We build stone-working machines and sell them through dealers to worktop and monument shops.
These shops now move each slab between a saw, a router and a crane. We need one five-axis CNC bridge saw that does the whole job.

1. Cut granite, marble and quartz slabs up to 3,200 x 2,000 mm. They are usually 20 to 30 mm thick, now and then 100 mm.
2. Cut at any heading over the whole slab, with the blade tilted anywhere from upright to flat.
3. A 3 m cut must be straight within 0.5 mm.
4. Finish inside corners and sink openings that a round blade can't reach. Move cut pieces of up to 75 kg out of the way.
5. Slabs of up to 800 kg arrive nearly upright on a crane sling. The machine must take them so and lay them flat.
6. Show the operator the slab on a screen, so that cuts can be laid round veins and cracks.
7. Cross the slab at 500 mm/s between cuts.
8. Take stock diamond blades of 500 mm with a 50 mm bore.
9. In work, with all its moving parts, stay within 6.6 m width, 5.7 m depth and 3.7 m height.
10. Stand on an existing flat shop floor, without pit, walls or foundation. Weigh no more than 6.5 t empty.
11. Travel by ordinary lorry: no section wider than 2.4 m.
12. Run from 380 V three-phase at 25 kW, water at 4 bar and compressed air at 6 bar.
13. Work all day in water and abrasive slurry.
14. Emergency stop to EN 60204-1. Neither the cutting head, the slab nor a lifted piece may drop when it is pressed or when power fails.
15. Dealers' fitters must be able to change any motor on site without taking down the head.
16. We plan 120 machines a year.

## Design

**Weight, not cutting, sizes the machine**

The blade asks little: 35 N·m at 250 mm radius is 140 N. The masses ask more. I estimate 620 kg for ram and head, 820 kg with the carriage and 1,700 kg with the bridge.

The blade sits about 290 mm to one side of the head's vertical axis, C. C turns ±185°, so the blade can face either way, and the strip lost at one edge is won back. With 3,250 mm of X travel, the blade's centre passes each slab end by 25 mm. With 2,300 mm of Y travel, it passes the front edge by 10 mm.

**A frame that brings its own walls**

Rails on masonry walls are cheap to stiffen, but need building work. A frame welded in one piece would be 5.4 m wide and can't travel. So two side frames bolt to a low base that is 2,110 mm wide over its feet. Each of the four joints has four M16 bolts and a dowel, reamed once the rails run parallel. Twelve foot plates with 24 levelling screws spread the load.

**A head that hangs 480 mm ahead of its beam**

The offset twists the beam: 620 kg x 9.81 x 0.48 m = 2.9 kN·m. A 300 x 300 x 12 tube over about 5 m twists by 0.16 mrad at mid-span, which moves the blade's edge, 1.4 m below, by 0.2 mm. A 200 x 200 x 8 tube has a fifth of the torsional stiffness and would move it by 1.1 mm, twice the whole allowance. The large tube sags about 0.5 mm. This changes the depth of an upright cut, but bends a 45° mitre along the bridge by about 0.3 mm.

Each X block carries about 4.6 kN from the overhang (6.1 kN x 0.287 m / 0.19 m, over two blocks). Size 30 blocks, commonly rated at about 28 kN, carry that easily.

**Straight seats nearly four metres long**

The X rails are 3,880 mm long and the Y rails 3,400 mm. Milling such seats needs a very large machine. Instead, plain flat bars are welded on and straightened, and a 3 mm seat with a datum shoulder is cast on them in steel-filled epoxy against a ground master. Carriage, fork and cradle are small enough to be faced and bored after welding.

**Racks for the long axes, a screw for the short one**

A 32 mm ball screw 3.5 m long whirls at about 500 rpm; 500 mm/s on a 10 mm lead needs 3,000. So X and Y run on module 2 racks. An 8.3 N·m servo through 10:1 gives 8.3 x 10 x 0.92 / 0.0318 = 2.4 kN at the pinion. Y has a drive on each side, since one alone would skew a 5 m bridge.

With the carriage at one end, one Y drive must stop about 1,110 kg. Its peak of 6.0 kN gives 5.4 m/s²: 23 mm, or 28 mm with its rotor and a lifted piece (168 J / 6.0 kN), plus 10 mm of delay. The limit switches trip 40 mm before the buffers, so the delay has to be measured.

Z lifts 695 kg with a piece on the pads, or 6.8 kN. A braked servo, 3:1 reducer and 10 mm lead give 13.2 kN.

**Turning and tilting in the wet**

C and the tilt axis A each have a 4.8 N·m braked servo and a 121:1 cycloidal reducer: 4.8 x 121 x 0.75 = 436 N·m. The 74 kg saw motor hangs 80 mm below A and needs 58 N·m when the blade lies flat; about 30 kg of guard and blade 0.29 m ahead add up to 85 N·m, which leaves at least 293 N·m for the cutting forces. A 6210 bearing carries A's far side and floats axially, because the reducer locates the cradle.

The 11 kW saw motor drives the blade directly. This saves a belt in the slurry but has a price: at 35 m/s, about 1,340 rpm, its 35 N·m give only 4.9 kW.

**Corners, sink openings and loose pieces**

A finger bit on the saw's arbor would run at 2,900 rpm, or 1.5 m/s at 10 mm diameter. A separate 18,000 rpm spindle gives 9.4 m/s. It drops 200 mm on its own guides; raised, its bit is 122 mm above the blade's edge.

Two vacuum pads drop 300 mm beside it. At 60% vacuum each holds about 1.2 kN against 370 N. Z does the lifting, with the pads' cylinders fully out.

**Laying down 800 kg**

The table hinges near its front edge and tips to 85°; two swing-up stops hold the slab. Slab and table need about 13.6 kN·m at the start. Two 80 mm cylinders at 100 bar give 2 x 50.3 kN x 0.228 m = 22.9 kN·m. Cylinders of 63 mm would give 14.2, with almost nothing left for friction. The load passes over the hinge near upright, so both ports have load-holding valves.

The bed is replaceable pine slats. Their screw heads lie 63.6 mm down; a new upright blade reaches 60 mm.

**Slurry and lines**

Bellows cover the X and Y guides; stainless sheets box in Z. An automatic lubricator feeds X, Z and the ball nut. The Y blocks and all racks are greased by hand.

Leads leave the cabinet's roof through a drag chain to the bridge and a second one to the ram. Those for the head go down through C's 56 mm bore. Hose and saw cable cross A in bows that straighten as it tilts.

**Making 120 a year**

That volume suits sawn tube, laser-cut plate, folded sheet and welding in S235, with 304 round the blade. Only the ABS cover nose has a forming tool. Guides, drives, spindles, cylinders and electrics are bought, except for a relay board.

**Building and servicing it**

The order is base and side frames, table, Y guides, bridge, carriage, ram, fork, saw, then covers, cabinet and chains. The travel and lift motors stand upright and lift off. Z's and A's brakes leave with their motors, so ram or saw must first be propped on the table. The C servo sits inside the ram, behind a 240 mm hand hole.

**Check against the brief**

1. Slab size and thickness: met up to 800 kg. 165 mm of blade stands clear of the flanges; 100 mm stone needs the water nozzles reset, bends the rubber flap and leaves less than 22 mm under the raised finger bit. A full-size slab of 100 mm weighs about 1.7 t: does the buyer cut such slabs?
2. Heading: C turns ±185°, but the whole slab is missed at the two front corners: in a 45° cut from either of them, the blade's centre can only start about 250 mm in. Y must run 280 mm further forward, on longer side frames, the signal tower must move clear of the bridge's chain arm, and the chain needs a new layout, since the bridge would pass its bend by about 40 mm; depth grows to 5.42 m. Tilt: missed near flat. A turns 0 to 90°, but from about 45° the water nozzles must be reset, and past about 65° their manifold and the arbor nut meet a 30 mm slab before the blade is through it. Nut and arbor end must be shorter, and the manifold and the guard's front edge higher, but past about 75° the outer flange itself is in the way: at 80° it leaves only 205 mm x cos 80° - 22 mm x sin 80° = 14 mm; does the buyer need flatter cuts? The controller limits Z for a tilted blade, which could otherwise reach the slat screws.
3. Straightness: to be tested; twist takes up to 0.2 mm, and sag about 0.3 mm more in a 45° mitre. That uses up the 0.5 mm, so the controller corrects both, from errors measured along each machine's bridge.
4. Corners: met by reach up to 50 mm. The 58 mm bit serves stone up to about 50 mm; for thicker stone, a second one, 20 mm across and 110 mm long, must come in the box, but isn't in the model yet. Lowered, its tip lies 78 + 52 = 130 mm under the blade's edge, so with the tip 2 mm in the slats the blade clears 100 mm stone by 28 mm. The bit's water nozzle, 103 mm above the tip, would clear it by only 1 mm, so it must be set higher. Raised, it hangs only 70 mm above that edge, so it is fitted after sawing. How true it cuts at that length is to be tested. 75 kg: missed for pieces shorter than about 1 m, which lie under one pad only; one pad carries 37.5 kg. Each pad, cylinder and wing must carry 75 kg. To hold twice that weight, a pad needs 1.5 kN instead of 1.2 kN, and a stronger guided cylinder needs its bolts and housing worked out.
5. Loading 800 kg: met, 22.9 against 13.6 kN·m.
6. Slab on screen: to be tested. The camera rides on an arm above the ram; one picture of the full width needs a 62° lens, with the ram raised.
7. 500 mm/s: met at 1,500 motor rpm.
8. Blades: met; the arbor is 50 mm, and the guard leaves 321 mm for the blade's 250 mm radius.
9. Space: met at 5.96 x 5.42 x 3.33 m, with the longer Y travel. An open cabinet door needs up to 0.8 m more at the side, about 6.7 m in all: must that stay within 6.6 m too?
10. Floor: met without pit or walls. With a slab, each levelling screw bears 2.6 kN on average; the worst foot's load is to be worked out. Mass: 5.5 t by estimate, to be weighed.
11. Lorry: met, 2.11 m.
12. Supplies: met by rating: sawing, with mill and pump at rest, takes 11 + 4 x 1.3 + 2 x 1 + 0.4 = 18.6 kW, or 22 kW at 85% efficiency; cutting feed at 25 kW is to be tested.
13. Slurry: to be tested over time.
14. Stop: missed for a lifted piece if power and shop air stay off; the rest is to be tested. The drives brake at once, the Z, C and A brakes close after 0.3 s, and servo torque goes after 0.5 s. A non-return valve and 2 litre tank hold the vacuum, but only for a limited time. So the ejector's valve opens without current, to keep drawing on shop air, and a battery-fed alarm on the tank sounds when the vacuum falls to 50%. The shop's compressor may fail too: the holding time must be worked out, and a means to set the piece down without power has still to be designed. Y has no holding brake. If power fails at full speed, each Y buffer takes 106 J when the load is even; with the carriage at one end, the nearer one must take 139 J, plus about 20 J from its servo's rotor and 9 J from a lifted piece, or 168 J. X has no holding brake either: carriage and piece bring 895 kg x (0.5 m/s)² / 2 = 112 J, and the rotor about 20 J. Buffers of 40 mm would take only 130 J; those of 50 mm, on both axes, take 130 J x (50 / 40)², or about 200 J.
15. Motors: to be tested for C, whose servo is 243 mm long with its shaft and must tilt out through the hand hole. The others unbolt from outside, some only once their covers are off, but a new saw motor needs its dowel holes reamed on site.
16. Volume: not shown. The processes suit it, but the hours for one machine every two working days must be worked out.

The model below still lacks the longer Y travel, the changes for flatter tilt, the stronger lifters, the long finger bit and the means to set a piece down without power; its release waits for all five, and for the buyer's answers.

design.py (build123d, millimetres) builds the pieces and their assembly, and ends with product, the parts list, where each made piece names the folder of its shop programs. Its other words: bodies: what moves as one, the first standing still; joins: how the copies of a body hold; joints: a tree, each at 0 in the pose drawn; after: joints that move first; holds_by: the pair that keeps a setting, or hand, or load; stops: copies that meet at the end of a range; loops: pins that close a linkage; couples: gears, screws, belts and cables; cables: drawn only; order: each copy with the way it comes from, and how far; show: about six seconds of the product at work; slings: cloth or cord fast to two bodies; carries: the load of its use; yearly: how many are made in a year; spec: the ratings, loads, sizes and flows of such a product; drives: what moves each axis; tools: tool points with their payload. Part 1 of 7:

FILE: design.py
"""Five-axis CNC monoblock bridge saw for stone slabs, with tipping table, milling spindle and vacuum lifters."""

import math

from build123d import *


UP, DOWN, LEFT, RIGHT, FRONT, BACK = (0, 0, 1), (0, 0, -1), (-1, 0, 0), (1, 0, 0), (0, -1, 0), (0, 1, 0)
BOTH = (-1, 1)
CENTRE = [(0, 0)]


def pm(size):
    return (-size, size)


def grid(xs, ys):
    return [(x, y) for x in xs for y in ys]


def row(count, pitch):
    return [(k - (count - 1) / 2) * pitch for k in range(count)]


def polar(radius, angle):
    return (radius * math.cos(math.radians(angle)), radius * math.sin(math.radians(angle)))


def bolt_circle(diameter, angles):
    return [polar(diameter / 2, angle) for angle in angles]


def about(centres, spots):
    return [(cx + x, cy + y) for cx, cy in centres for x, y in spots]


def swapped(spots):
    return [(y, x) for x, y in spots]


# ---- Fasteners and fits
PITCH = {3: 0.5, 4: 0.7, 5: 0.8, 6: 1, 8: 1.25, 10: 1.5, 12: 1.75, 16: 2, 24: 3}
CLEAR = {3: 3.2, 4: 4.5, 5: 5.5, 6: 6.6, 8: 9, 10: 11, 12: 13.5, 16: 17.5}
CAP_HEAD = {5: (8.5, 4), 6: (10, 5), 8: (13, 6), 10: (16, 8), 12: (18, 10), 16: (24, 14)}  # ISO 4762: head, key
BUTTON_HEAD = {3: (5.6, 2.4, 2), 4: (7.6, 2.2, 2.5), 5: (9.5, 2.75, 3), 6: (10.5, 3.3, 4), 8: (14, 4.4, 5), 10: (17.5, 5.5, 6)}  # head, height, key
HEX_HEAD = {8: (13, 5.3), 12: (18, 7.5), 16: (24, 10), 24: (36, 15)}  # ISO 4017: flats, height
COUNTERBORE = {5: (9.5, 8.5), 6: (11, 7), 8: (14, 12), 10: (18, 11)}
KEYWAY, KEY_PLAY = {6: 2.8, 8: 3.3, 14: 3.8}, 0.3  # DIN 6885: depth in the hub, by the key's width
PILOT_PLAY, LEAD_IN = 0.04, 1  # off the spigot
CLINCH_HOLE, CLINCH_BODY = {5: 6.4, 6: 8.7}, {5: (8.7, 2), 6: (11, 4)}
DOWEL_D, DOWEL_L, WASHER_T, LEAD_HOLE, DUCT_D, EARTH_COLLAR = 10, 40, 1.6, 20, 80, 4
PLATE, GROUND_PLATE, FLAT = 25, 24.5, 20
FACING, SHOULDER_H, SHOULDER_W = 2, 3, 4  # weldments that fit the mill are stress relieved and faced; each rail and rack lies against a shoulder
# Side frames, bridge and the ram's end don't fit the mill. Their seat bars are tacked on a straight jig, welded, stress relieved and
# straightened to 1; the true seat with its shoulder is then cast on them in steel-filled epoxy, against a levelled, ground master
BEDDING = 3
SEAT_T = FLAT + BEDDING

# ---- Base and side frames
SIDE_X, FRAME_L, FRAME_TOP = 2550, 3800, 1600
POST, SILL, RAIL_BEAM, STUD, TIE = (200, 200, 8), (200, 120, 8), (100, 140, 8), (100, 100, 6), (120, 120, 8)
POST_R = POST[0] / 2
POST_Y = (POST_R, FRAME_L - POST_R)
WALL_L = FRAME_L - 2 * POST[0]
CROSS_Y, CROSS_Z, CAP_T = (580, 2380), 180, 6
CROSS_L = 2 * (SIDE_X + POST_R - CAP_T)
CROSS_TOP = CROSS_Z + POST_R
LEG_L = CROSS_Z - POST_R - PLATE
TIE_X, TIE_L = 1300, CROSS_Y[1] - CROSS_Y[0] - POST[0]
FOOT_X, FOOT_Y, LEVEL_SPOTS = pm(150), (-130, 180), grid(pm(114), [142])
JOINT_X, JOINT_Y, JOINT_SPOTS = (-420, 85), pm(80), grid((-380, -170), pm(30))
JOINT_DOWEL = [(-275, 0)]  # reamed once the Y rails run parallel
SILL_Z = CROSS_TOP + 2 * FLAT
SILL_TOP = SILL_Z + SILL[1]
STUD_Y, STUD_L = (470, 1480, 2490), FRAME_TOP - RAIL_BEAM[1] - SILL_TOP
PANEL_T, PANEL_X, PANEL_TOP, PANEL_SEAM = 3, 84, 1480, 3
PANEL_Y = {"Front": (POST[0], STUD_Y[0] - PANEL_SEAM), "Middle": (STUD_Y[0], STUD_Y[2]), "Rear": (STUD_Y[2] + PANEL_SEAM, FRAME_L - POST[0])}
SLEEVE_D, SLEEVE_WALL, SLEEVE_L = 114.3, 6, 180  # 4 inch pipe
SLEEVE_Z = FRAME_TOP - RAIL_BEAM[1] - SLEEVE_D / 2
GUSSET_T, GUSSET_H, GUSSET_EYE, GUSSET_Y = 10, 230, [(-175, 75)], pm(68)
RIB_T, RIB_W, RIB_Y = 8, 50, [FRAME_L / 2 + y for y in row(8, 470)]
BED_W, BED_L, BED_TOP = 250, 3960, FRAME_TOP + FLAT
BED_SEAT = BED_TOP + BEDDING
INLET_Z, INLET_SPOTS, GAUGE_Z, GAUGE_SPOTS, HOSE_EXIT_Z = 495, grid(pm(55), pm(55)), 710, grid([0], pm(115)), 1530
GAUGE_PORTS = grid([0], pm(85))
HATCH_Z, HATCH_D, HATCH_W, HATCH_T, HATCH_SPOTS, DRAIN_D = (430, 660), 130, 160, 3, grid(pm(66), pm(66)), 12

# ---- Size 30 profile guides (28 wide, flanged blocks 90 x 42, M10 on 72 x 52) and module 2 racks
RAIL_W, RAIL_H, GUIDE_H, BLOCK_L, BLOCK_W = 28, 26, 42, 98, 90
RAIL_PITCH = 80
BLOCK_SPOTS = grid(pm(26), pm(36))
RAIL_L = {"Y": 3400, "X": 3880, "Z": 800}
RAIL_HOLES = {axis: row((length - 40) // RAIL_PITCH + 1, RAIL_PITCH) for axis, length in RAIL_L.items()}
RACK_H, RACK_W, RACK_BACK, RACK_PITCH = 24, 22, 8, 125  # the pitch line and the screws count from the back
RACK_L = {"Y": 3000, "X": 3500}
RACK_HOLES = {axis: row(length // RACK_PITCH, RACK_PITCH) for axis, length in RACK_L.items()}
PINION_D, PINION_HUB, PINION_END = 63.66, 45, -64  # 30 helical teeth: 200 a turn
PINION_SEAT, PINION_WASHER_D, PINION_WASHER_T = -55.5, 32, 3  # an end screw holds it against the shaft's shoulder
MESH = RACK_W - RACK_BACK + PINION_D / 2 + 0.1  # from the rack's screws to the pinion's axis
STOP_LUGS = {"Y": (70, 85, (0, 57)), "X": (60, 57, (0, 32)), "Z": (70, 50, (-16, 30))}  # width, height and the buffer's place
OVERTRAVEL, TRIP_LEAD = 45, 40  # from the end of the working travel, and from the switch, to the buffer
BUFFER_D, BUFFER_L, SWITCH_NOSE = 50, 60, 38  # saddle and carriage pass their switches sideways
Z_BUFFER_D, Z_BUFFER_L, Z_SWITCH_SPOT = 40, 20, (17, 30)  # the lower buffer bears the ram
SWITCH_GAP = 7  # the slow Z axis and the table meet their switches head on, this far behind the stop
END_T, FIXED_END_T = 6, 8
PLEAT, PLEAT_OPEN, CLOTH = 25, 46, 1.5  # depth, and pitch at the end of the travel

# ---- Servos (130 square, pilot 110, bolt circle 145, shaft 22) and size 120 planetary reducers
SERVO_W, PILOT_D, SERVO_FLANGE, SERVO_SHAFT, SERVO_SHAFT_L = 130, 110, 12, 22, 58
SERVO_SPOTS = bolt_circle(145, range(45, 360, 90))
SERVO_L = {"Travel servo": 165, "Lift servo": 205, "Head servo": 185}
PLUG_BACK, PLUG_OUT = 55, 105
REDUCER_L, REDUCER_SHAFT, REDUCER_SHAFT_L, REDUCER_COLLAR, REDUCER_SHOULDER = 130, 25, 55, 35, -10  # its output flange is like the servo's
TRAVEL_SEAT = PILOT_D + 1  # the reducer shifts in it to set the pinion's mesh
SERVO_NM, HEAD_SERVO_NM, TRAVEL_RATIO, LIFT_RATIO, HEAD_RATIO, SCREW_LEAD = 8.3, 4.8, 10, 3, 121, 10

# ---- Y axis: x counts outward from a side frame's middle, y from the bridge's
BRIDGE_Y, Y_TRAVEL = 1600, (-900, 1400)
Y_RANGE = (Y_TRAVEL[0] - OVERTRAVEL, Y_TRAVEL[1] + OVERTRAVEL)
Y_RAIL_X, Y_RACK_X, Y_STOP_X, Y_SWITCH_X = -50, 66, 35, 88
Y_BLOCK_Y, Y_PINION = (-340, 190), (Y_RACK_X - MESH, 300)  # the blocks straddle the centre of mass of bridge and head
SADDLE_X, SADDLE_Y, SADDLE_END_X = (-176, 120), (-400, 380), pm(100)
SADDLE_TOP = BED_SEAT + GUIDE_H + GROUND_PLATE
Y_BUFFER_Y = [BRIDGE_Y + travel + edge + end * END_T for end, edge, travel in zip(BOTH, SADDLE_Y, Y_RANGE)]
Y_SWITCH_Y = [y - end * TRIP_LEAD for end, y in zip(BOTH, Y_BUFFER_Y)]
BRIDGE_FOOT_X, BRIDGE_FOOT_W, BRIDGE_FOOT_Y, FOOT_RIB_T, FOOT_RIB_H = -99, 154, (-390, 198), 15, 80
BRIDGE_FOOT_SPOTS, BRIDGE_DOWELS = grid(pm(49), (Y_BLOCK_Y[0], *pm(174))), grid([0], (Y_BLOCK_Y[0], 180))
Y_BELLOWS_H = 128

# ---- Bridge: y and z count from the beam's middle
BEAM, BEAM_L, BEAM_BEVEL = (300, 300, 12), 5090, 20
BEAM_R = BEAM[0] / 2
BRIDGE_Z = SADDLE_TOP + SEAT_T + BEAM_R
LIFTING_EYES, LIFTING_EYE_D = grid(pm(2460), [42]), 50
SEAT_W, X_RAIL_Z, X_RACK_Y, X_SWITCH_Z, SWITCH_TAB_W = 40, 95, -88, 175, 30
X_BELLOWS_END, X_BELLOWS_Y, X_BELLOWS_Z = 2350, (-236, -20), (-194, 234)
TRAY_L, TRAY_W, TRAY_H, TRAY_T, TRAY_Y = 1150, 124, 50, 2, 96
TRAY_X, TRAY_HOLES = row(4, TRAY_L + 4), pm(450)
Y_CHAIN_ARM, Y_CHAIN_ARM_END = (100, 50, 6), 2990

# ---- Carriage: x counts from the ram, z from the floor
RAM_X, X_TRAVEL = 110, 3250
X_RANGE = [x - RAM_X for x in pm(X_TRAVEL / 2 + OVERTRAVEL)]
CARRIAGE_W, CARRIAGE_Z, CARRIAGE_NOTCH_W, X_BLOCK_X, BLOCK_SEAT_W = 560, (1650, 2470), 276, 165, 100
X_BUFFER_X = (X_TRAVEL + CARRIAGE_W) / 2 + OVERTRAVEL + END_T
CARRIAGE_BACK = BRIDGE_Y - BEAM_R - SEAT_T - GUIDE_H + FACING
CARRIAGE_FACE = CARRIAGE_BACK - PLATE
CARRIAGE_END_Z = (-150, 20, 190)
X_SHELF_Z, X_SHELF_W, X_SHELF_L, X_BRACE_X, X_BRACE_T = BRIDGE_Z + BEAM_R + SEAT_T + GUIDE_H, 280, 250, 115, 10
X_PINION_Y = BRIDGE_Y + X_RACK_Y + MESH
Z_RAIL_X, Z_RAIL_Z, RISER = 230, 2070, 50
RISER_H = RISER - SHOULDER_H
SCREW_H, SCREW_D, JOURNAL_D, SCREW_END_D = 48, 32, 25, 20  # BK25 and BF25 supports
SCREW_Y = CARRIAGE_FACE - SCREW_H
FLOATING_Z, FLOATING_L, FIXED_Z, FIXED_L, SCREW_TOP = 1687, 30, 2246, 42, 2335
FLOATING_SPOTS, FIXED_SPOTS, SUPPORT_SHOULDER = grid(pm(42.5), [0]), grid(pm(42.5), pm(11)), 70
COUPLING_Z, COUPLING_L, COUPLING_D, COUPLING_SCREWS = 2305, 70, 55, (15, 55)
MOTOR_SHELF_Z, MOTOR_SHELF_W, MOTOR_SHELF_X = 2375, 224, (-98, -76, 76, 98)
Z_STOP_X, STRIKER = 93, (60, 50)
SHIELD_T, SHIELD_FOOT, SHIELD_SPOTS, SHIELD_GAP = 2, 26, grid([-16], row(4, 220)), 4
APRON_T, APRON_Z, APRON_LAP, APRON_HOLES = 3, 1500, 20, row(4, 120)
LUBRICATOR_AT, LUBRICATOR_SPOTS, OIL_DUCT = (175, 2330), grid([0], pm(85)), (171, 2190)
SENSOR_BOX_AT, SENSOR_BOX_SPOTS = (155, 2330), grid([0], pm(66))

# ---- Ram: x and y count from the C axis, z from the floor
Z_RANGE = (-270, 130)  # a new blade reaches 60 under the slats' top, and one of 400 still cuts through
Z_BLOCK_Z, SLIDE_W, SLIDE_Z, SLIDE_NOTCH_Z = (2000, 2280), CARRIAGE_W + 8, (1930, 2350), 2230
NUT_Z, NUT_D, NUT_FLANGE, NUT_SPOTS = 2000, 50, 14, bolt_circle(65, (0, 180, 225, 315))  # 32 x 10 flanged nut
NUT_BRACKET_W, NUT_BRACKET_L, NUT_BRACKET_T, NUT_BRACKET_X = 250, 80, 40, (-105, -60, 60, 105)
RAM, RAM_FOOT_Z, HAND_HOLE_D, HAND_HOLE_Z = (350, 250, 10), 1558, 240, 195
RAM_Z = (RAM_FOOT_Z + GROUND_PLATE + SEAT_T, 2480)
RAM_FOOT, RAM_FOOT_SPOTS, RAM_FOOT_DOWELS = (380, 300), grid(pm(145), pm(95)), [(-60, -100), (60, 100)]
RAM_FLANGE, RAM_FLANGE_PROUD = (100, 40), 4  # only the flanges' faced backs touch the slide plate
RAM_FLANGE_T = RAM_FLANGE[1] - FACING
TANK_Z, TANK_D, TANK_L, TANK_OUT, TANK_SPOTS = 2130, 100, 280, 53, grid([0], pm(155))
SLIDE_BACK = CARRIAGE_FACE - RISER_H - GUIDE_H
C_Y = SLIDE_BACK - GROUND_PLATE - RAM_FLANGE_PROUD - RAM[1] / 2
RAM_FLANGE_L, RAM_BOLT_Z, RAM_FLANGE_Z = 400, row(4, 100), sum(Z_BLOCK_Z) / 2
COVER_W, COVER_T, COVER_Y, COVER_TOP_R, COVER_FOOT_R, COVER_MOUTH = 740, 2, (-186, 150), 190, 60, 280
COVER_Z = (1490, RAM_Z[1] + FLAT + COVER_T)
COVER_H, COVER_MID = COVER_Z[1] - COVER_Z[0], sum(COVER_Z) / 2
STAY, STAY_L = 20, (COVER_W - RAM[0]) / 2 - COVER_T
NOSE_SPOTS, NOSE_HOLE, SIDE_STAY_Z = grid(pm(130), pm(360)), 12, 1650
NOSE_WALL, NOSE_SIDE, NOSE_END, NOSE_CROWN, NOSE_ANGLES = 3, 235, 75, 150, (4, 18, 32, 46, 60, 75)
NOSE_DEPTH = polar(NOSE_CROWN, NOSE_ANGLES[-1])[1] - polar(NOSE_CROWN, NOSE_ANGLES[0])[1]
DECK_T, DECK_SPOTS, DUCT_SPOT = 8, grid(pm(145), pm(90)), (-70, -35)
DECK_TOP = COVER_Z[1] + DECK_T
VALVE_SPOT, VALVE_SPOTS = (85, 20), grid([0], pm(72))
ARM, ARM_PATH = (40, 40, 3), [(30, DECK_TOP), (30, 2870), (-345, 3165), (-1315, 3165)]  # y, z
HOOD, HOOD_Z, HOOD_Y, LID_T = (100, 100, 3), (3022, 3194), -1380, 3
YOKE_T, YOKE_H, YOKE_L, YOKE_Z, YOKE_HOLES = 3, 80, 80, 3150, pm(22)
LENS_COVER, LENS_COVER_T, LENS_COVER_Z, LENS_COVER_SPOTS = (94, 100), 2, 66, [*grid(pm(39), pm(39)), (0, -44)]
CAMERA_SPOTS = grid(pm(20), [0])
MAST_SPOT, MAST_TOP, MAST_PLATE_T = (-110, 60), 2750, 6

# ---- Drag chains
CHAIN_H, CHAIN_CHEEK, CHAIN_PITCH, CHAIN_PIN, CHAIN_AXIS = 50, 6, 70, 14, 29
ANCHOR_T, ANCHOR_REACH, ANCHOR_HOLES = 3.5, 50, pm(22)
X_CHAIN_W, X_CHAIN_R, X_CHAIN_FIXED, X_CHAIN_END = 104, 175, 200, -235
X_CHAIN_BEND = -1390
X_CHAIN_Y = BRIDGE_Y + TRAY_Y
X_CHAIN_Z = (BRIDGE_Z + BEAM_R + TRAY_T + CHAIN_AXIS, MAST_TOP + MAST_PLATE_T + CHAIN_AXIS)
BOOM_L = X_CHAIN_Y - C_Y - MAST_SPOT[1] + 60
Y_CHAIN_W, Y_CHAIN_R, Y_CHAIN_BEND, Y_CHAIN_FIXED, Y_CHAIN_X = 170, 210, 980, 1730, 2915
Y_CHAIN_END = BRIDGE_Y - ANCHOR_REACH

# ---- Fork, cradle and saw: x and y count from the C axis
FORK_TOP, FORK_X, FORK_Y, CROWN_Z, CHEEK_FRONT, WEB_T = 1460, 205, (-300, 170), 1310, -190, 10
CHEEK_X, C_FACE, C_SEAT_D, A_SEAT_D = FORK_X - PLATE, FORK_TOP - FACING, 196, 202
C_BORE, C_SPIGOT, C_PILOT, C_MOTOR_X, C_FLANGE_Z, C_MOTOR_Z = 56, 100, 200, 95, (80, 100), 160
C_CASE_SPOTS, C_OUTPUT_SPOTS = bolt_circle(272, range(45, 360, 45)), bolt_circle(150, range(0, 360, 45))
A_Z, A_PILOT, A_FLANGE_Z, A_MOTOR_Z, A_SPIGOT = 1020, 160, (33, 51), 110, 60
A_CASE_SPOTS, A_OUTPUT_SPOTS = bolt_circle(180, [22.5 + 45 * k for k in range(8)]), bolt_circle(112, (55, 90, 125, 235, 270, 305))
CHEEK_DUCT = (0, 1370 - A_Z)
CRADLE_X, CRADLE_SIDE, CRADLE_L, RECESS = 170, (230, 170), 170, 5
CRADLE_T = PLATE - FACING
BEARING_BORE, BEARING_D, BEARING_W = 50, 90, 20  # 6210
BEARING_SEAT, BEARING_FLOAT = BEARING_BORE + 0.01, 0.7  # k5; the A reducer locates the cradle, so the outer ring floats
TRUNNION_SPOTS, CAP_SPOTS, CAP_D, RETAINER_T = bolt_circle(30, (90, 210, 330)), bolt_circle(106, range(45, 360, 90)), 122, 5
TRUNNION_L = FORK_X - CRADLE_X - BEARING_FLOAT
SAW_DROP, SAW_FACE, SAW_L, SAW_W = 80, -242, 512, 200  # low-centre saw motor
SAW_FOOT_SPOTS, SAW_DOWELS, SAW_FACE_SPOTS, SAW_SEAT_W = grid(pm(75), pm(60)), grid(pm(75), [0]), grid(pm(78), pm(56)), SAW_W - 4
ARBOR_D, ARBOR_THREAD, ARBOR_KEY, FLANGE_D, FLANGE_T, FLANGE_RELIEF = 50, 36, 14, 170, 22, 130
BLADE_D, BLADE_T, BLADE_SEGMENTS, BLADE_Z = 500, 3, 36, 46  # BLADE_Z: from the motor's face
NECK_D, NECK_L, NECK_FLATS = 75, 14, 65  # a spanner holds the inner flange here, from under the guard
NUT_SEAT = BLADE_Z + BLADE_T + FLANGE_T
GUARD = [(362, -50), (362, 140), (155, 340), (-170, 340), (-410, 80), (-410, -50)]
GUARD_T, GUARD_BACK_T, GUARD_DEPTH, GUARD_POST_D = 3, 5, 72, 16
GUARD_POSTS = [(-370, 0), (-145, 300), (135, 300), (325, 115)]
FLAP_T, FLAP_Y, FLAP_SPOTS = 5, (-175, 0), grid([-18], (18, 54))
NOZZLE_AT, NOZZLE_SPOTS = (325, 25), grid(pm(16), [12])
LASER_AT, LASER_SPOTS = (130, 1385), grid(pm(22), [0])
DIVERTER_AT, DIVERTER_SPOTS, DIVERTER_DROP = (12, -145), grid(pm(42), [26]), 70
CLIP_X, CLIP_H, CLIP_T, CLIP_SPOT, GUARD_CLIP_Y = 115, 12, 1.5, [(22, 0)], 196  # water hose and saw cable cross the A axis in clips
HOSE_D, SAW_CABLE_D = 20, 18

# ---- Head boxes, milling spindle and lifters
BOX_X, BOX_Z, SKIN_T, HEAD_HOOD_Y, HEAD_HOOD_R = 500, (900, 1290), 1.5, (-280, 108), 120
BOX_MID, BOX_FRONT_HOLES, BOX_SIDE_HOLES, HEAD_HOOD_HOLES = sum(BOX_Z) / 2, pm(55), pm(90), pm(150)
HEAD_HOOD_MID, HEAD_HOOD_LAP = sum(HEAD_HOOD_Y) / 2, 45
LIFTER_W, AIR_BODY, AIR_DEAD, TOOL_PLATE, GUIDE_RODS, TOOL_SPOTS = 120, 54, 44, 12, grid(pm(43), [0]), grid(pm(22), [0])
LIFTER_SPOTS = grid(pm(26.5), (85, 170))
MILL_STROKE, MILL_OUT = 200, 90
MILL_AT, MILL_D, MILL_L, MILL_Z, MILL_NOSE = (420, -115), 100, 250, 900, -112
JACKET_TAILS, JACKET_TAIL_TOP = grid(pm(22), [25]), MILL_L + 16  # outlet and inlet of the spindle's water jacket
CLAMP_T, CLAMP_R, CLAMP_EAR, CLAMP_SLIT, PINCH_Y = 40, 68, 20, 6, 78
CLAMP_Z, CLAMP_ARM, CLAMP_HOLES = (1008, 1102), 100, pm(35)
# Size 20 profile guides (20 x 17.5, M5 at 60; square blocks 44 x 30, M5 on 32 x 36) carry the milling slide
MILL_RAIL, MILL_RAIL_L, MILL_RAIL_Y, MILL_RAIL_Z, MILL_RAIL_HOLES = (20, 17.5), 400, (-163, -85), 1121, row(7, 60)
MILL_BLOCK, MILL_GUIDE_H, MILL_BLOCK_Z, MILL_BLOCK_SPOTS = (77.5, 44), 30, (1076, 1186), grid(pm(18), pm(16))
MILL_PLATE_X, MILL_PLATE_Y, MILL_PLATE_Z, MILL_ARM_H = FORK_X - FACING + MILL_GUIDE_H, (-187, -61), (983, 1230), 40
MILL_CYLINDER_Y, MILL_CYLINDER_Z, MILL_FOOT_H = 76, 1160, 40
MILL_FOOT_SPOTS = grid(pm(18), (-15, MILL_STROKE + AIR_DEAD + 15))
MILL_ROD_END = MILL_PLATE_Z[0] + MILL_ARM_H + MILL_OUT - MILL_CYLINDER_Z
CLAMP_ROOT = MILL_PLATE_X + GROUND_PLATE - MILL_AT[0]
MILL_NOZZLE_X, MILL_NOZZLE_SPOTS = -120, grid(pm(10), [10])
LIFT_STROKE, LIFTER_X, LIFTER_Z, PAD_T, PAD_LIP, PAD_SEAL_T = 300, 405, 922, 25, 10, 1
WING_Y, WING_Z, WING_DUCT, WING_HOLES = (110, 125), (985, 1270), (328, 1215), row(4, 80)
WING_T, WING_MID = WING_Y[1] - WING_Y[0], sum(WING_Y) / 2
HOUSING_W, HOUSING_D, HOUSING_H, HOUSING_HOLES = 190, 125, 345, pm(60)
HOUSING_STAYS = grid(pm(78), [1000])

# ---- Table: y and z count from the floor under the front posts
TABLE_W, TABLE_Y, TABLE_Z, TABLE_TUBE = 3400, (230, 2230), 340, (100, 100, 8)
TUBE_R, TABLE_L, TABLE_MID = TABLE_TUBE[0] / 2, TABLE_Y[1] - TABLE_Y[0], sum(TABLE_Y) / 2
HINGE_X, HINGE = 900, (385, 220)
HINGE_PLATE, HINGE_SPOTS = (180, 166), grid(pm(66), pm(58))
LUG_PLATE, LUG_PLATE_T, LUG_PLATE_HOLES, HINGE_BLOCK = (180, 110), 15, pm(35), 40
HINGE_BLOCK_X = pm(TUBE_R + HINGE_BLOCK / 2)
CYLINDER_X, CYLINDER_FOOT, CYLINDER_EYE, YOKE_TUBE_Y = 660, (820, 100), (1700, 335), 1830
TABLE_RIB_X = (0, *pm(2 * CYLINDER_X - HINGE_X), *pm(HINGE_X), *pm(TABLE_W / 2 - TUBE_R))
YOKE_TUBE_L = 2 * (HINGE_X - CYLINDER_X - TUBE_R)
STRIP_W, STRIP_T, STRIP_Y = 60, 10, (*pm(TABLE_L / 2 - TUBE_R), *pm(320))
SLAT_W, SLAT_T, SLAT_X, SLAT_SINK, SLAT_SINK_D = 160, 80, row(20, 170), 68, 22
PIN_D, PIN_PLAY, PIN_HEAD, LUG_GAP, LUG_R, BUSH_D, EYE_W = 40, 0.3, 54, 29, 44, 50, 28
PIN_L, PIN_HEAD_T, PIN_GREASE_Z = LUG_GAP + 2 * FLAT + 0.7, 6, -26
TIP = 85
TIPPED_EYE = about([HINGE], [polar(math.dist(HINGE, CYLINDER_EYE),
    TIP + math.degrees(math.atan2(CYLINDER_EYE[1] - HINGE[1], CYLINDER_EYE[0] - HINGE[0])))])[0]
CYLINDER_L = math.dist(CYLINDER_FOOT, CYLINDER_EYE)
CYLINDER_STROKE = math.ceil(math.dist(CYLINDER_FOOT, TIPPED_EYE) - CYLINDER_L) + 2
CYLINDER_BORE, CYLINDER_ROD, PISTON_Z = 80, 45, (122, 162)
SLAB_STOP_X, SLAB_STOP_L, SLAB_STOP_W, SLAB_STOP_SWING = 490, 215, 70, 100  # raised, it leans on its rest past upright
POCKET_X, POCKET_Y, POCKET_T, POCKET_GAP, STOP_REST_X, STOP_REST_T = (-90, 30), (-70, 45), 15, PLATE + 2, (-25, 30), 10
STOP_SLEEVE_D, STOP_SLEEVE_WALL = 22, 2.5
REST_H, TABLE_SWITCH_X = TABLE_Z - TUBE_R - CROSS_Z - TIE[1] / 2 - FLAT, 80

# ---- Cabinet and console
CABINET_X, CABINET_Y, CABINET_Z, SHEET_T, ROOF_T, LIP = (2655, 3210), (350, 1950), (430, 1465), 2, 3, 30
CABINET_D, CABINET_L, CABINET_MID = CABINET_X[1] - CABINET_X[0], CABINET_Y[1] - CABINET_Y[0], sum(CABINET_Y) / 2
CABINET_H, CABINET_LEVEL = CABINET_Z[1] - CABINET_Z[0] - 2 * ROOF_T, sum(CABINET_Z) / 2
Y_CHAIN_Z = (CABINET_Z[1] + CHAIN_AXIS, CABINET_Z[1] + CHAIN_AXIS + 2 * Y_CHAIN_R)
BRACKET_L, BRACKET_HOLES, CABINET_FEET, PACK_Y, PACK_FEET = 560, (110, 480), pm(750), 2380, pm(240)  # all behind the front bracket
FAN_AT, FAN_W, FAN_HOLE, FAN_SPOTS = (2944, 630), 204, 176, grid(pm(95), pm(95))  # x, z
GLAND_AT, GLAND_D, LOCK_D = [(2758, 545), (2788, 812), (3107, 812)], 25, 22
TOWER_AT, TOWER_SPOTS = (2737, 400), bolt_circle(54, (90, 210, 330))
CABLE_ENTRY, ROOF_DUCT, FLOOR_DUCT = (200, 100), (Y_CHAIN_X - 20, 1858), (Y_CHAIN_X, 1800)
AIR_UNIT_AT, AIR_UNIT_SPOTS, MAINS_AT, MAINS_GLAND_D = (2987, 1200), grid(pm(38), [0]), (2725, 1650), 32
DOOR_W, DOOR_D, DOOR_HINGE_Z, DOOR_HINGE_SPOTS, LOCK_X = CABINET_L / 2 - 2, 28, pm(345), grid([16], pm(22)), 350
DOOR_POST_W, DOOR_POST_SPOTS, KNUCKLE_Z = 70, grid(pm(20), [19]), 8
DOOR_RAIL_X, GASKET_INSET, GASKET_W, GASKET_H = (DOOR_POST_W / 2 + 0.5, CABINET_L / 2 - LIP), 9, 18, 30
PANEL_SIZE, PANEL_RAIL, PANEL_RAIL_Z, PANEL_HOLES = (1480, 940), (50, 22), pm(445), row(3, 715)
PANEL_SPOTS, EARTH_SPOT = grid(PANEL_HOLES, PANEL_RAIL_Z), (-700, -350)
DEVICES = {  # width, height, depth and places on the mounting plate
    "Servo drive": (90, 190, 180, [(x + 370, 230) for x in row(6, 110)]),
    "Saw inverter": (210, 330, 190, [(-120, 190)]),
    "Mill inverter": (125, 190, 160, [(-330, 230)]),
    "Motion controller": (200, 150, 70, [(-560, 250)]),
    "Main switch": (90, 130, 90, [(-620, -230)]),
    "Line filter": (90, 220, 110, [(-455, -230)]),
    "Contactor": (75, 125, 115, [(-290, -230)]),
    "Control breaker": (54, 90, 75, [(-205, -230)]),
    "Power supply": (65, 125, 125, [(-125, -230)]),
    "Safety relay": (112, 100, 115, [(-15, -230)]),
    "Terminal strip": (300, 60, 50, [(480, -230)]),
}
SWITCH_AT, SWITCH_HANDLE_SPOTS = DEVICES["Main switch"][3][0], grid(pm(25), [0])
BOARD, BOARD_T, BOARD_AT, BOARD_SPOTS, BOARD_STANDOFF = (190, 90), 1.6, (180, -230), grid(row(3, 90), pm(40)), 12
BOARD_SUPPLY_X, BOARD_CONTROL_X, BOARD_STOP_X, BOARD_OUTPUT_X = -72, -44, -20, (20, 36, 52, 68)  # its terminals
CONSOLE_AT, CONSOLE_SWING, CONSOLE_W, CONSOLE_D, CONSOLE_H, CONSOLE_LID_T = (2821, -135, 1178), -30, 420, 200, 516, 4
CONSOLE_LUG_T, CONSOLE_LUG_SPOTS, SHELF_SPOTS, CONSOLE_DUCTS = 8, grid((-160, -90), [130]), grid(row(3, 150), [30]), grid((40, 120), [140])
BEZEL, BEZEL_T, WINDOW, BEZEL_SPOTS, CONSOLE_BACK_SPOTS = (406, 506), 8, (360, 460), grid(pm(192), pm(242)), grid(pm(192), pm(220))
SCREEN, SCREEN_Y, STOP_BUTTON = (350, 265), 95, (145, -150)
SHELF_L, SHELF_T, SHELF_LIP, KEYBOARD_Y, KEYBOARD_SPOTS, HANDLE_SPOTS = 280, 4, 25, -150, grid(pm(150), [0]), grid((-100, 20), [45])


# ---- Features that the pieces share; each works inside the BuildPart that calls it
CUT = Mode.SUBTRACT


def outline(corners):
    """A sketch through corners (x, y), or (x, y, radius) where the corner is rounded."""
    points = [corner[:2] for corner in corners]
    turn = sum(a[0] * b[1] - a[1] * b[0] for a, b in zip(points, points[1:] + points[:1]))
    with BuildSketch() as sketch:
        Polygon(*(points if turn > 0 else points[::-1]), align=None)
        for x, y, radius in (corner for corner in corners if len(corner) == 3 and corner[2]):
            fillet(sketch.vertices().sort_by_distance((x, y, 0))[0], radius)
    return sketch.sketch


def oblong(xs, ys, radius=0):
    return outline([(xs[0], ys[0], radius), (xs[1], ys[0], radius), (xs[1], ys[1], radius), (xs[0], ys[1], radius)])


def octagon(width, corner):
    a, b = width / 2, width / 2 - corner
    return outline([(a, -b), (a, b), (b, a), (-b, a), (-a, b), (-a, -b), (-b, -a), (b, -a)])


def hexagon(flats):
    return outline(bolt_circle(flats / math.cos(math.pi / 6), range(0, 360, 60)))


def cable_entry(margin=0):
    return oblong(*(pm(size / 2 + margin) for size in CABLE_ENTRY), 20 + margin)


def lug(a, b):
    """An eye round the origin, with tangents to the ends a and b of its root (counter-clockwise)."""
    ends = [math.degrees(math.atan2(p[1], p[0]) + way * math.acos(LUG_R / math.hypot(*p))) for p, way in ((a, -1), (b, 1))]
    with BuildSketch() as sketch:
        with BuildLine():
            Polyline(polar(LUG_R, ends[0]), a, b, polar(LUG_R, ends[1]))
            CenterArc((0, 0), LUG_R, ends[1], (ends[0] - ends[1]) % 360)
        make_face()
    return sketch.sketch


def inset(path, distance):
    """An open path moved to its left."""
    points = [Vector(*p[:2]) for p in path]
    lefts = [Vector(0, 0, 1).cross((b - a).normalized()) for a, b in zip(points, points[1:])]
    moved = [p + (m + n) * (distance / (1 + m.dot(n))) for p, m, n in zip(points, lefts[:1] + lefts, lefts + lefts[-1:])]
    return [(p.X, p.Y) for p in moved]


def folded(path, thickness):
    """The section of a sheet whose outside follows a left-turning path; bends have one thickness inside unless a corner gives its outer radius."""
    radii = [0, *(p[2] if len(p) == 3 else 2 * thickness for p in path[1:-1]), 0]
    outer = [(*p[:2], r) for p, r in zip(path, radii)]
    inner = [(*p, max(r - thickness, 0)) for p, r in zip(inset(path, thickness), radii)]
    return outline(outer + inner[::-1])


def pad(sketch, z0, z1, plane=Plane.XY, mode=Mode.ADD):
    extrude(plane.offset(z0) * sketch, amount=z1 - z0, dir=plane.z_dir, mode=mode)


def block(xs, ys, zs, spots=CENTRE, mode=Mode.ADD):
    with Locations(*[(x + xs[0], y + ys[0], zs[0]) for x, y in spots]):
        Box(xs[1] - xs[0], ys[1] - ys[0], zs[1] - zs[0], align=Align.MIN, mode=mode)


def boss(diameter, z0, z1, spots=CENTRE, plane=Plane.XY, mode=Mode.ADD):
    with Locations(*[plane.location * Pos(x, y, (z0 + z1) / 2) for x, y in spots]):
        Cylinder(diameter / 2, abs(z1 - z0), mode=mode)


def hole(diameter, z0, z1, spots=CENTRE, plane=Plane.XY):
    boss(diameter, z0, z1, spots, plane, CUT)


def counterbore(size, top, spots):
    hole(CLEAR[size], 0, top, spots)
    hole(COUNTERBORE[size][0], top - COUNTERBORE[size][1], top, spots)


def spigot(diameter, root, tip):
    """A pilot or shaft end with its lead-in."""
    radius, edge = diameter / 2, tip + math.copysign(LEAD_IN, root - tip)
    turned([(0, root), (radius, root), (radius, edge), (radius - LEAD_IN, tip), (0, tip)])


def turned(profile, plane=Plane.XY):
    """Revolves corners (radius, z) about the plane's normal."""
    revolve(plane.location * (Plane.XZ * outline(profile)), Axis(plane.origin, plane.z_dir))


def tube(section, z0, z1, bevels=(0, 0)):
    """Hollow section along z; a bevel leans an end so that it rises toward +y."""
    width, height, wall = section
    extra = height if any(bevels) else 0
    pad(oblong(pm(width / 2), pm(height / 2), 2 * wall), z0 - extra, z1 + extra)
    pad(oblong(pm(width / 2 - wall), pm(height / 2 - wall), wall), z0 - extra, z1 + extra, mode=CUT)
    for z, angle, keep in zip((z0, z1), bevels, (Keep.TOP, Keep.BOTTOM)) if extra else ():
        split(bisect_by=Plane((0, 0, z), z_dir=(0, *polar(1, 90 + angle))), keep=keep)


def key(shaft, width, zs):
    """DIN 6885 parallel key on the +x side."""
    block((0, shaft / 2 + KEYWAY[width] - KEY_PLAY), pm(width / 2), zs)


def keyed_bore(shaft, width, zs):
    hole(shaft, *zs)
    block((0, shaft / 2 + KEYWAY[width]), pm(width / 2), zs, mode=CUT)


def shouldered_seat(length, ys, height, shoulder):
    """A strip along x, with a datum shoulder on its -y side."""
    block(pm(length / 2), ys, (0, height))
    block(pm(length / 2), (ys[0], -shoulder), (height, height + SHOULDER_H))


def tab(width, height):
    """A plate that stands on its edge y = 0; z = 0 is its working face."""
    pad(outline([(-width / 2, 0), (width / 2, 0), (width / 2, height, 8), (-width / 2, height, 8)]), -FLAT, 0)


def jointed_hoses(paths, bead, bore):
    """Coolant hoses of snapped beads, with a ball at each bend."""
    runs = [(Plane(a, z_dir=Vector(b) - Vector(a)), math.dist(a, b)) for path in paths for a, b in zip(path, path[1:])]
    for plane, length in runs:
        count = 2 * round(length / 20)
        turned([(0, 0), *((bead / 2 if k % 2 else bore / 2 + 2, length * k / count) for k in range(count + 1)), (0, length)], plane)
    with Locations(*[bend for path in paths for bend in path[1:-1]]):
        Sphere(bead / 2 + 1)
        Sphere(bead / 2 - 3, mode=CUT)
    for plane, length in runs:
        hole(bore, -1, length + 1, plane=plane)


def pleats(path, length, stretch):
    """Cloth folded in and out along z, its crests on a left-turning path."""
    folds = 2 * math.ceil((length + stretch) / PLEAT_OPEN)
    crest, root = (outline(inset(path, depth) + inset(path, depth + CLOTH)[::-1]) for depth in (0, PLEAT))
    loft([Pos(0, 0, length * k / folds) * (root if k % 2 else crest) for k in range(folds + 1)], ruled=True, clean=False)


def chain_links(line, width):
    """Drag chain along a line in the XY plane: two cheeks with their pivots, and two bars to a link."""
    count = round(line.length / CHAIN_PITCH)
    pins = [line.position_at(k / count) for k in range(count + 1)]
    links = [Location((a + b) / 2, (0, 0, math.degrees(math.atan2((b - a).Y, (b - a).X)))) for a, b in zip(pins, pins[1:])]
    with BuildSketch() as cheek:
        with Locations(*links):
            Rectangle(CHAIN_PITCH - 12, CHAIN_H)
        with Locations(*pins):
            Circle(CHAIN_H / 2 - 4)
            Circle(CHAIN_PIN / 2 + 0.1, mode=CUT)
    with BuildSketch() as bars:
        with Locations(*links), Locations(*grid([0], pm(CHAIN_H / 2 - 6))):
            Rectangle(26, 3)
    pad(cheek.sketch, -width / 2, CHAIN_CHEEK - width / 2)
    pad(bars.sketch, *pm(width / 2 - CHAIN_CHEEK))
    pad(cheek.sketch, width / 2 - CHAIN_CHEEK, width / 2)


# ---- Base and side frames
def make_foot_plate():
    with BuildPart() as part:
        pad(oblong(FOOT_X, FOOT_Y, 10), 0, PLATE)
        hole(24, 0, PLATE, LEVEL_SPOTS)
    return part.part


def make_leg():
    with BuildPart() as part:
        tube(POST, 0, LEG_L)
    return part.part


def make_cross_beam():
    with BuildPart() as part:
        tube(POST, *pm(CROSS_L / 2))
    return part.part


def make_cross_beam_cap():
    with BuildPart() as part:
        pad(oblong(pm(POST_R - 3), pm(POST_R - 3), 13), 0, CAP_T)
    return part.part


def make_tie_beam():
    with BuildPart() as part:
        tube(TIE, *pm(TIE_L / 2))
    return part.part


def make_joint_pad():
    with BuildPart() as part:
        pad(oblong(JOINT_X, JOINT_Y, 8), 0, FLAT)
        hole(16, 0, FLAT, JOINT_SPOTS)
        hole(DOWEL_D, 0, FLAT, JOINT_DOWEL)
    return part.part


def make_joint_plate():
    with BuildPart() as part:
        pad(oblong(JOINT_X, JOINT_Y, 8), 0, FLAT)
        hole(CLEAR[16], 0, FLAT, JOINT_SPOTS)
        hole(DOWEL_D, 0, FLAT, JOINT_DOWEL)
    return part.part


def make_gusset():
    toe = JOINT_X[0] + 15
    with BuildPart() as part:
        pad(outline([(toe, 0), (-POST_R, 0), (-POST_R, SILL[1]), (-PANEL_X, SILL[1] + 16), (-PANEL_X, GUSSET_H), (-POST_R - 15, GUSSET_H),
            (toe, 20)]), *pm(GUSSET_T / 2))
        hole(70, *pm(GUSSET_T), GUSSET_EYE)
    return part.part


def make_post():
    with BuildPart() as part:
        tube(POST, 0, FRAME_TOP - PLATE)
    return part.part


POST_DUCT_D, POST_DUCT_Z = 50, (HOSE_EXIT_Z, GLAND_AT[0][1])
POST_JOINT_Z = 1200  # two lengths, butt-welded and dressed flush, so that the lower one fits the mill
HATCHES = [(0, z - PLATE) for z in HATCH_Z]


def make_service_post():
    """The front right post, up which the water runs."""
    with BuildPart() as part:
        tube(POST, 0, POST_JOINT_Z - PLATE)
        hole(40, 0, POST_R, [(0, INLET_Z - PLATE)], Plane.XZ)
        hole(8, 0, POST_R, about([(0, INLET_Z - PLATE)], INLET_SPOTS), Plane.XZ)
        hole(5, 0, POST_R, about([(0, GAUGE_Z - PLATE)], GAUGE_SPOTS), Plane.XZ)
        hole(12, 0, POST_R, about([(0, GAUGE_Z - PLATE)], GAUGE_PORTS), Plane.XZ)
        hole(POST_DUCT_D, 0, POST_R, [(0, POST_DUCT_Z[1] - PLATE)], Plane.YZ)
        hole(HATCH_D, 0, POST_R, HATCHES, Plane.YZ)  # hand holes to the joints of valve and gauge
        hole(5, 0, POST_R, about(HATCHES, HATCH_SPOTS), Plane.YZ)
        hole(DRAIN_D, 0, POST_R, [(0, DRAIN_D)], Plane.YZ)
    return part.part


def make_service_post_top():
    with BuildPart() as part:
        tube(POST, 0, FRAME_TOP - POST_JOINT_Z)
        hole(POST_DUCT_D, 0, POST_R, [(0, HOSE_EXIT_Z - POST_JOINT_Z)], Plane.YZ)
    return part.part


def make_post_hatch():
    with BuildPart() as part:
        pad(oblong(pm(HATCH_W / 2), pm(HATCH_W / 2), 10), 0, HATCH_T)
        hole(CLEAR[5], 0, HATCH_T, HATCH_SPOTS)
    return part.part


def make_sill():
    with BuildPart() as part:
        tube(SILL, *pm(WALL_L / 2))
    return part.part


def make_wall_stud():
    with BuildPart() as part:
        tube(STUD, 0, STUD_L)
    return part.part


def make_rail_beam():
    with BuildPart() as part:
        tube(RAIL_BEAM, *pm(WALL_L / 2))
    return part.part


def wall_sheet(which):
    """x runs up from the sill; the top edge is folded in to the rail beam."""
    height, length = PANEL_TOP - SILL_TOP, PANEL_Y[which][1] - PANEL_Y[which][0]
    pad(folded([(0, 0), (height, 0), (height, PANEL_X - RAIL_BEAM[0] / 2)], PANEL_T), *pm(length / 2), Plane.XZ)


def make_front_wall_panel():
    with BuildPart() as part:
        wall_sheet("Front")
    return part.part


def make_middle_wall_panel():
    with BuildPart() as part:
        wall_sheet("Middle")
        hole(SLEEVE_D + 0.2, 0, PANEL_T, grid([SLEEVE_Z - SILL_TOP], pm((CROSS_Y[1] - CROSS_Y[0]) / 2)))
    return part.part


def make_rear_wall_panel():
    with BuildPart() as part:
        wall_sheet("Rear")
    return part.part


def make_lifting_sleeve():
    with BuildPart() as part:
        boss(SLEEVE_D, *pm(SLEEVE_L / 2))
        hole(SLEEVE_D - 2 * SLEEVE_WALL, *pm(SLEEVE_L / 2))
    return part.part


def make_bed_rib():
    height = FRAME_TOP - PANEL_TOP
    with BuildPart() as part:
        pad(outline([(0, 0), (RIB_W - 20, 0), (RIB_W, 30), (RIB_W, height), (0, height)]), *pm(RIB_T / 2))
    return part.part


def make_rail_bed():
    """x runs along the frame, y inward."""
    with BuildPart() as part:
        block(pm(BED_L / 2), pm(BED_W / 2), (0, FLAT))
        hole(8, 0, FLAT, grid(RAIL_HOLES["Y"], [-Y_RAIL_X]))
        hole(6, 0, FLAT, grid(RACK_HOLES["Y"], [-Y_RACK_X]))
        hole(12, 0, FLAT, [(y - FRAME_L / 2, -Y_SWITCH_X) for y in Y_SWITCH_Y])  # M12 x 1 for the limit switches
    return part.part


def make_rail_bedding(axis):
    with BuildPart() as part:
        shouldered_seat(RAIL_L[axis], pm(RAIL_W / 2 + SHOULDER_W), BEDDING, RAIL_W / 2)
        hole(CLEAR[8], 0, BEDDING, grid(RAIL_HOLES[axis], [0]))
    return part.part


def make_rack_bedding(axis):
    with BuildPart() as part:
        shouldered_seat(RACK_L[axis], (-RACK_BACK - SHOULDER_W, RACK_W - RACK_BACK), BEDDING, RACK_BACK)
        hole(CLEAR[6], 0, BEDDING, grid(RACK_HOLES[axis], [0]))
    return part.part


def make_bed_end_plate():
    with BuildPart() as part:
        pad(outline([(-BED_W / 2, 0), (BED_W / 2, 0), (BED_W / 2, Y_BELLOWS_H + 2, 5), (-BED_W / 2, Y_BELLOWS_H + 2, 5)]), 0, FIXED_END_T)
    return part.part


def make_stop_lug(axis):
    width, height, buffer = STOP_LUGS[axis]
    with BuildPart() as part:
        tab(width, height)
        hole(8, -FLAT, 0, [buffer])
        if axis == "Z":
            hole(12, -FLAT, 0, [Z_SWITCH_SPOT])  # M12 x 1 for the limit switch
    return part.part


def make_cabinet_bracket():
    with BuildPart() as part:
        pad(outline([(0, 0), (0, -100), (BRACKET_L, -30, 5), (BRACKET_L, 0)]), *pm(FLAT / 2))
        hole(8, 0, 20, grid(BRACKET_HOLES, [0]), Plane.XZ)
    return part.part


# ---- Table
def hinge_plate(holes):
    pad(oblong(pm(HINGE_PLATE[0] / 2), pm(HINGE_PLATE[1] / 2), 8), 0, FLAT)
    hole(holes, 0, FLAT, HINGE_SPOTS)


def make_hinge_pad():
    with BuildPart() as part:
        hinge_plate(16)
    return part.part


def make_hinge_plate():
    """With two lugs it makes a bracket, which is lined up with its mate before it is bolted tight."""
    with BuildPart() as part:
        hinge_plate(CLEAR[16])
    return part.part


def make_hinge_lug():
    face, (low, high) = CROSS_Y[0] - POST_R - 2 * FLAT - HINGE[0], (CROSS_Z - HINGE[1] + z for z in pm(HINGE_PLATE[1] / 2 - 6))
    with BuildPart() as part:
        pad(lug((face, low), (face, high)), *pm(FLAT / 2))
        hole(PIN_D, *pm(FLAT))
    return part.part


def make_hinge_block():
    with BuildPart() as part:
        block(pm(LUG_PLATE[1] / 2), pm(HINGE_BLOCK / 2), (0, HINGE_BLOCK))
        hole(12, 0, HINGE_BLOCK, grid(LUG_PLATE_HOLES, [0]))
    return part.part


def make_lug_plate():
    with BuildPart() as part:
        pad(oblong(pm(LUG_PLATE[0] / 2), pm(LUG_PLATE[1] / 2), 8), 0, LUG_PLATE_T)
        hole(CLEAR[12], 0, LUG_PLATE_T, grid(HINGE_BLOCK_X, LUG_PLATE_HOLES))
    return part.part


def make_cylinder_lug():
    face = CYLINDER_FOOT[0] - CROSS_Y[0] - POST_R
    with BuildPart() as part:
        pad(lug((-face, 75), (-face, -4)), *pm(FLAT / 2))
        hole(PIN_D, *pm(FLAT))
    return part.part


def make_table_lug():
    face = TABLE_Z - TUBE_R - LUG_PLATE_T - HINGE[1]
    with BuildPart() as part:
        pad(lug((48, face), (-48, face)), *pm(FLAT / 2))
        hole(BUSH_D, *pm(FLAT))
    return part.part


def make_rod_lug():
    face = YOKE_TUBE_Y - TUBE_R - CYLINDER_EYE[0]
    with BuildPart() as part:
        pad(lug((face, -30), (face, 40)), *pm(FLAT / 2))
        hole(PIN_D, *pm(FLAT))
    return part.part


def make_hinge_bush():
    with BuildPart() as part:
        boss(BUSH_D + 0.09, *pm(EYE_W / 2))  # pressed into the table lug, and captive between the hinge lugs
        chamfer(part.edges().filter_by(GeomType.CIRCLE), 1)
        hole(PIN_D, *pm(EYE_W))
    return part.part


def make_pivot_pin():
    radius = (PIN_D - PIN_PLAY) / 2
    with BuildPart() as part:
        turned([(0, PIN_HEAD_T), (PIN_HEAD / 2, PIN_HEAD_T), (PIN_HEAD / 2, 0), (radius, 0), (radius, 1 - PIN_L), (radius - 1, -PIN_L), (0, -PIN_L)])
        hole(12, -PIN_L, 24 - PIN_L)
        hole(6, PIN_HEAD_T, PIN_HEAD_T - 10)  # grease way
        hole(4, PIN_HEAD_T, PIN_GREASE_Z - 8)
        hole(3, 0, radius, [(0, PIN_GREASE_Z)], Plane.YZ)
    return part.part


def make_pin_retainer():
    with BuildPart() as part:
        boss(PIN_HEAD, 0, RETAINER_T)
        hole(CLEAR[12], 0, RETAINER_T)
    return part.part


def make_rest_block():
    with BuildPart() as part:
        pad(oblong((-35, TABLE_SWITCH_X + 20), pm(35), 6), 0, FLAT)
        hole(16, 0, FLAT)
        hole(12, 0, FLAT, [(TABLE_SWITCH_X, 0)])  # M12 x 1 for the table switch
    return part.part


def make_table_front_tube():
    with BuildPart() as part:
        tube(TABLE_TUBE, *pm(TABLE_W / 2 - ROOF_T))
        hole(STOP_SLEEVE_D, *pm(TUBE_R), grid([0], pm(SLAB_STOP_X)), Plane.YZ)
    return part.part


def make_table_rear_tube():
    with BuildPart() as part:
        tube(TABLE_TUBE, *pm(TABLE_W / 2 - ROOF_T))
    return part.part


def make_table_tube_cap():
    with BuildPart() as part:
        pad(oblong(pm(TUBE_R - 2), pm(TUBE_R - 2), 14), 0, ROOF_T)
    return part.part


def make_table_rib():
    with BuildPart() as part:
        tube(TABLE_TUBE, *pm(TABLE_L / 2 - TABLE_TUBE[0]))
    return part.part


def make_table_yoke():
    with BuildPart() as part:
        tube(TABLE_TUBE, *pm(YOKE_TUBE_L / 2))
    return part.part


def make_slat_strip():
    with BuildPart() as part:
        block(pm(TABLE_W / 2 - 20), pm(STRIP_W / 2), (0, STRIP_T))
        hole(8, 0, STRIP_T, grid(SLAT_X, [0]))
    return part.part

def make_slat_bearer():
    with BuildPart() as part:
        block(pm(TABLE_W / 2 - 20), pm(STRIP_W / 2), (0, STRIP_T))
    return part.part


def make_slat():
    """The screws lie deep, out of the blade's reach."""
    with BuildPart() as part:
        block(pm(TABLE_L / 2), pm(SLAT_W / 2), (0, SLAT_T))
        hole(CLEAR[8], 0, SLAT_T, grid(STRIP_Y[:2], [0]))
        hole(SLAT_SINK_D, SLAT_T - SLAT_SINK, SLAT_T, grid(STRIP_Y[:2], [0]))
    return part.part


def make_stop_sleeve():
    """Welded through the front tube, so that the slab stop's bolt can't crush it."""
    with BuildPart() as part:
        boss(STOP_SLEEVE_D - 0.1, *pm(TUBE_R))
        hole(STOP_SLEEVE_D - 2 * STOP_SLEEVE_WALL, *pm(TUBE_R))
    return part.part


def make_stop_bush():
    """The slab stop turns on it; the bolt clamps it between sleeve and pocket."""
    with BuildPart() as part:
        boss(STOP_SLEEVE_D, *pm(POCKET_GAP / 2))
        hole(STOP_SLEEVE_D - 2 * STOP_SLEEVE_WALL, *pm(POCKET_GAP))
    return part.part


def make_stop_pocket():
    """Its upper edge takes the slab's weight off the stop's pivot."""
    with BuildPart() as part:
        pad(oblong(POCKET_X, POCKET_Y, 6), *pm(POCKET_T / 2))
        hole(16, *pm(POCKET_T))
    return part.part


def make_stop_rest():
    with BuildPart() as part:
        block(STOP_REST_X, pm(POCKET_GAP / 2), pm(STOP_REST_T / 2))
    return part.part


def make_slab_stop():
    half, heel = SLAB_STOP_W / 2, SLAB_STOP_W / 2 - 2
    with BuildPart() as part:
        pad(outline([(-heel, -half, heel), (SLAB_STOP_L, -half, 6), (SLAB_STOP_L, half, 6), (-heel, half, heel)]), *pm(PLATE / 2))
        hole(STOP_SLEEVE_D + 0.5, *pm(PLATE))
        hole(16, SLAB_STOP_L - 60, SLAB_STOP_L, plane=Plane.YZ)  # takes a 600 tommy bar, to swing it down against a slab's friction
    return part.part


# ---- Bridge
def saddle_plate(side):
    def sided(spots):
        return [(side * x, y) for x, y in spots]

    pad(oblong(sorted(side * x for x in SADDLE_X), SADDLE_Y, 4), 0, GROUND_PLATE)
    counterbore(10, GROUND_PLATE, sided(about(grid([Y_RAIL_X], Y_BLOCK_Y), swapped(BLOCK_SPOTS))))
    hole(16, 0, GROUND_PLATE, sided(about([(BRIDGE_FOOT_X, 0)], BRIDGE_FOOT_SPOTS)))
    hole(DOWEL_D, 0, GROUND_PLATE, sided(about([(BRIDGE_FOOT_X, 0)], BRIDGE_DOWELS)))
    hole(TRAVEL_SEAT, 0, GROUND_PLATE, sided([Y_PINION]))
    hole(8, 0, GROUND_PLATE, sided(about([Y_PINION], SERVO_SPOTS)))
    for end, way in zip(SADDLE_Y, BOTH):
        hole(6, -end, way * 14 - end, grid(SADDLE_END_X, [GROUND_PLATE / 2]), Plane.XZ)


def make_left_saddle():
    with BuildPart() as part:
        saddle_plate(-1)
    return part.part


def make_right_saddle():
    with BuildPart() as part:
        saddle_plate(1)
    return part.part
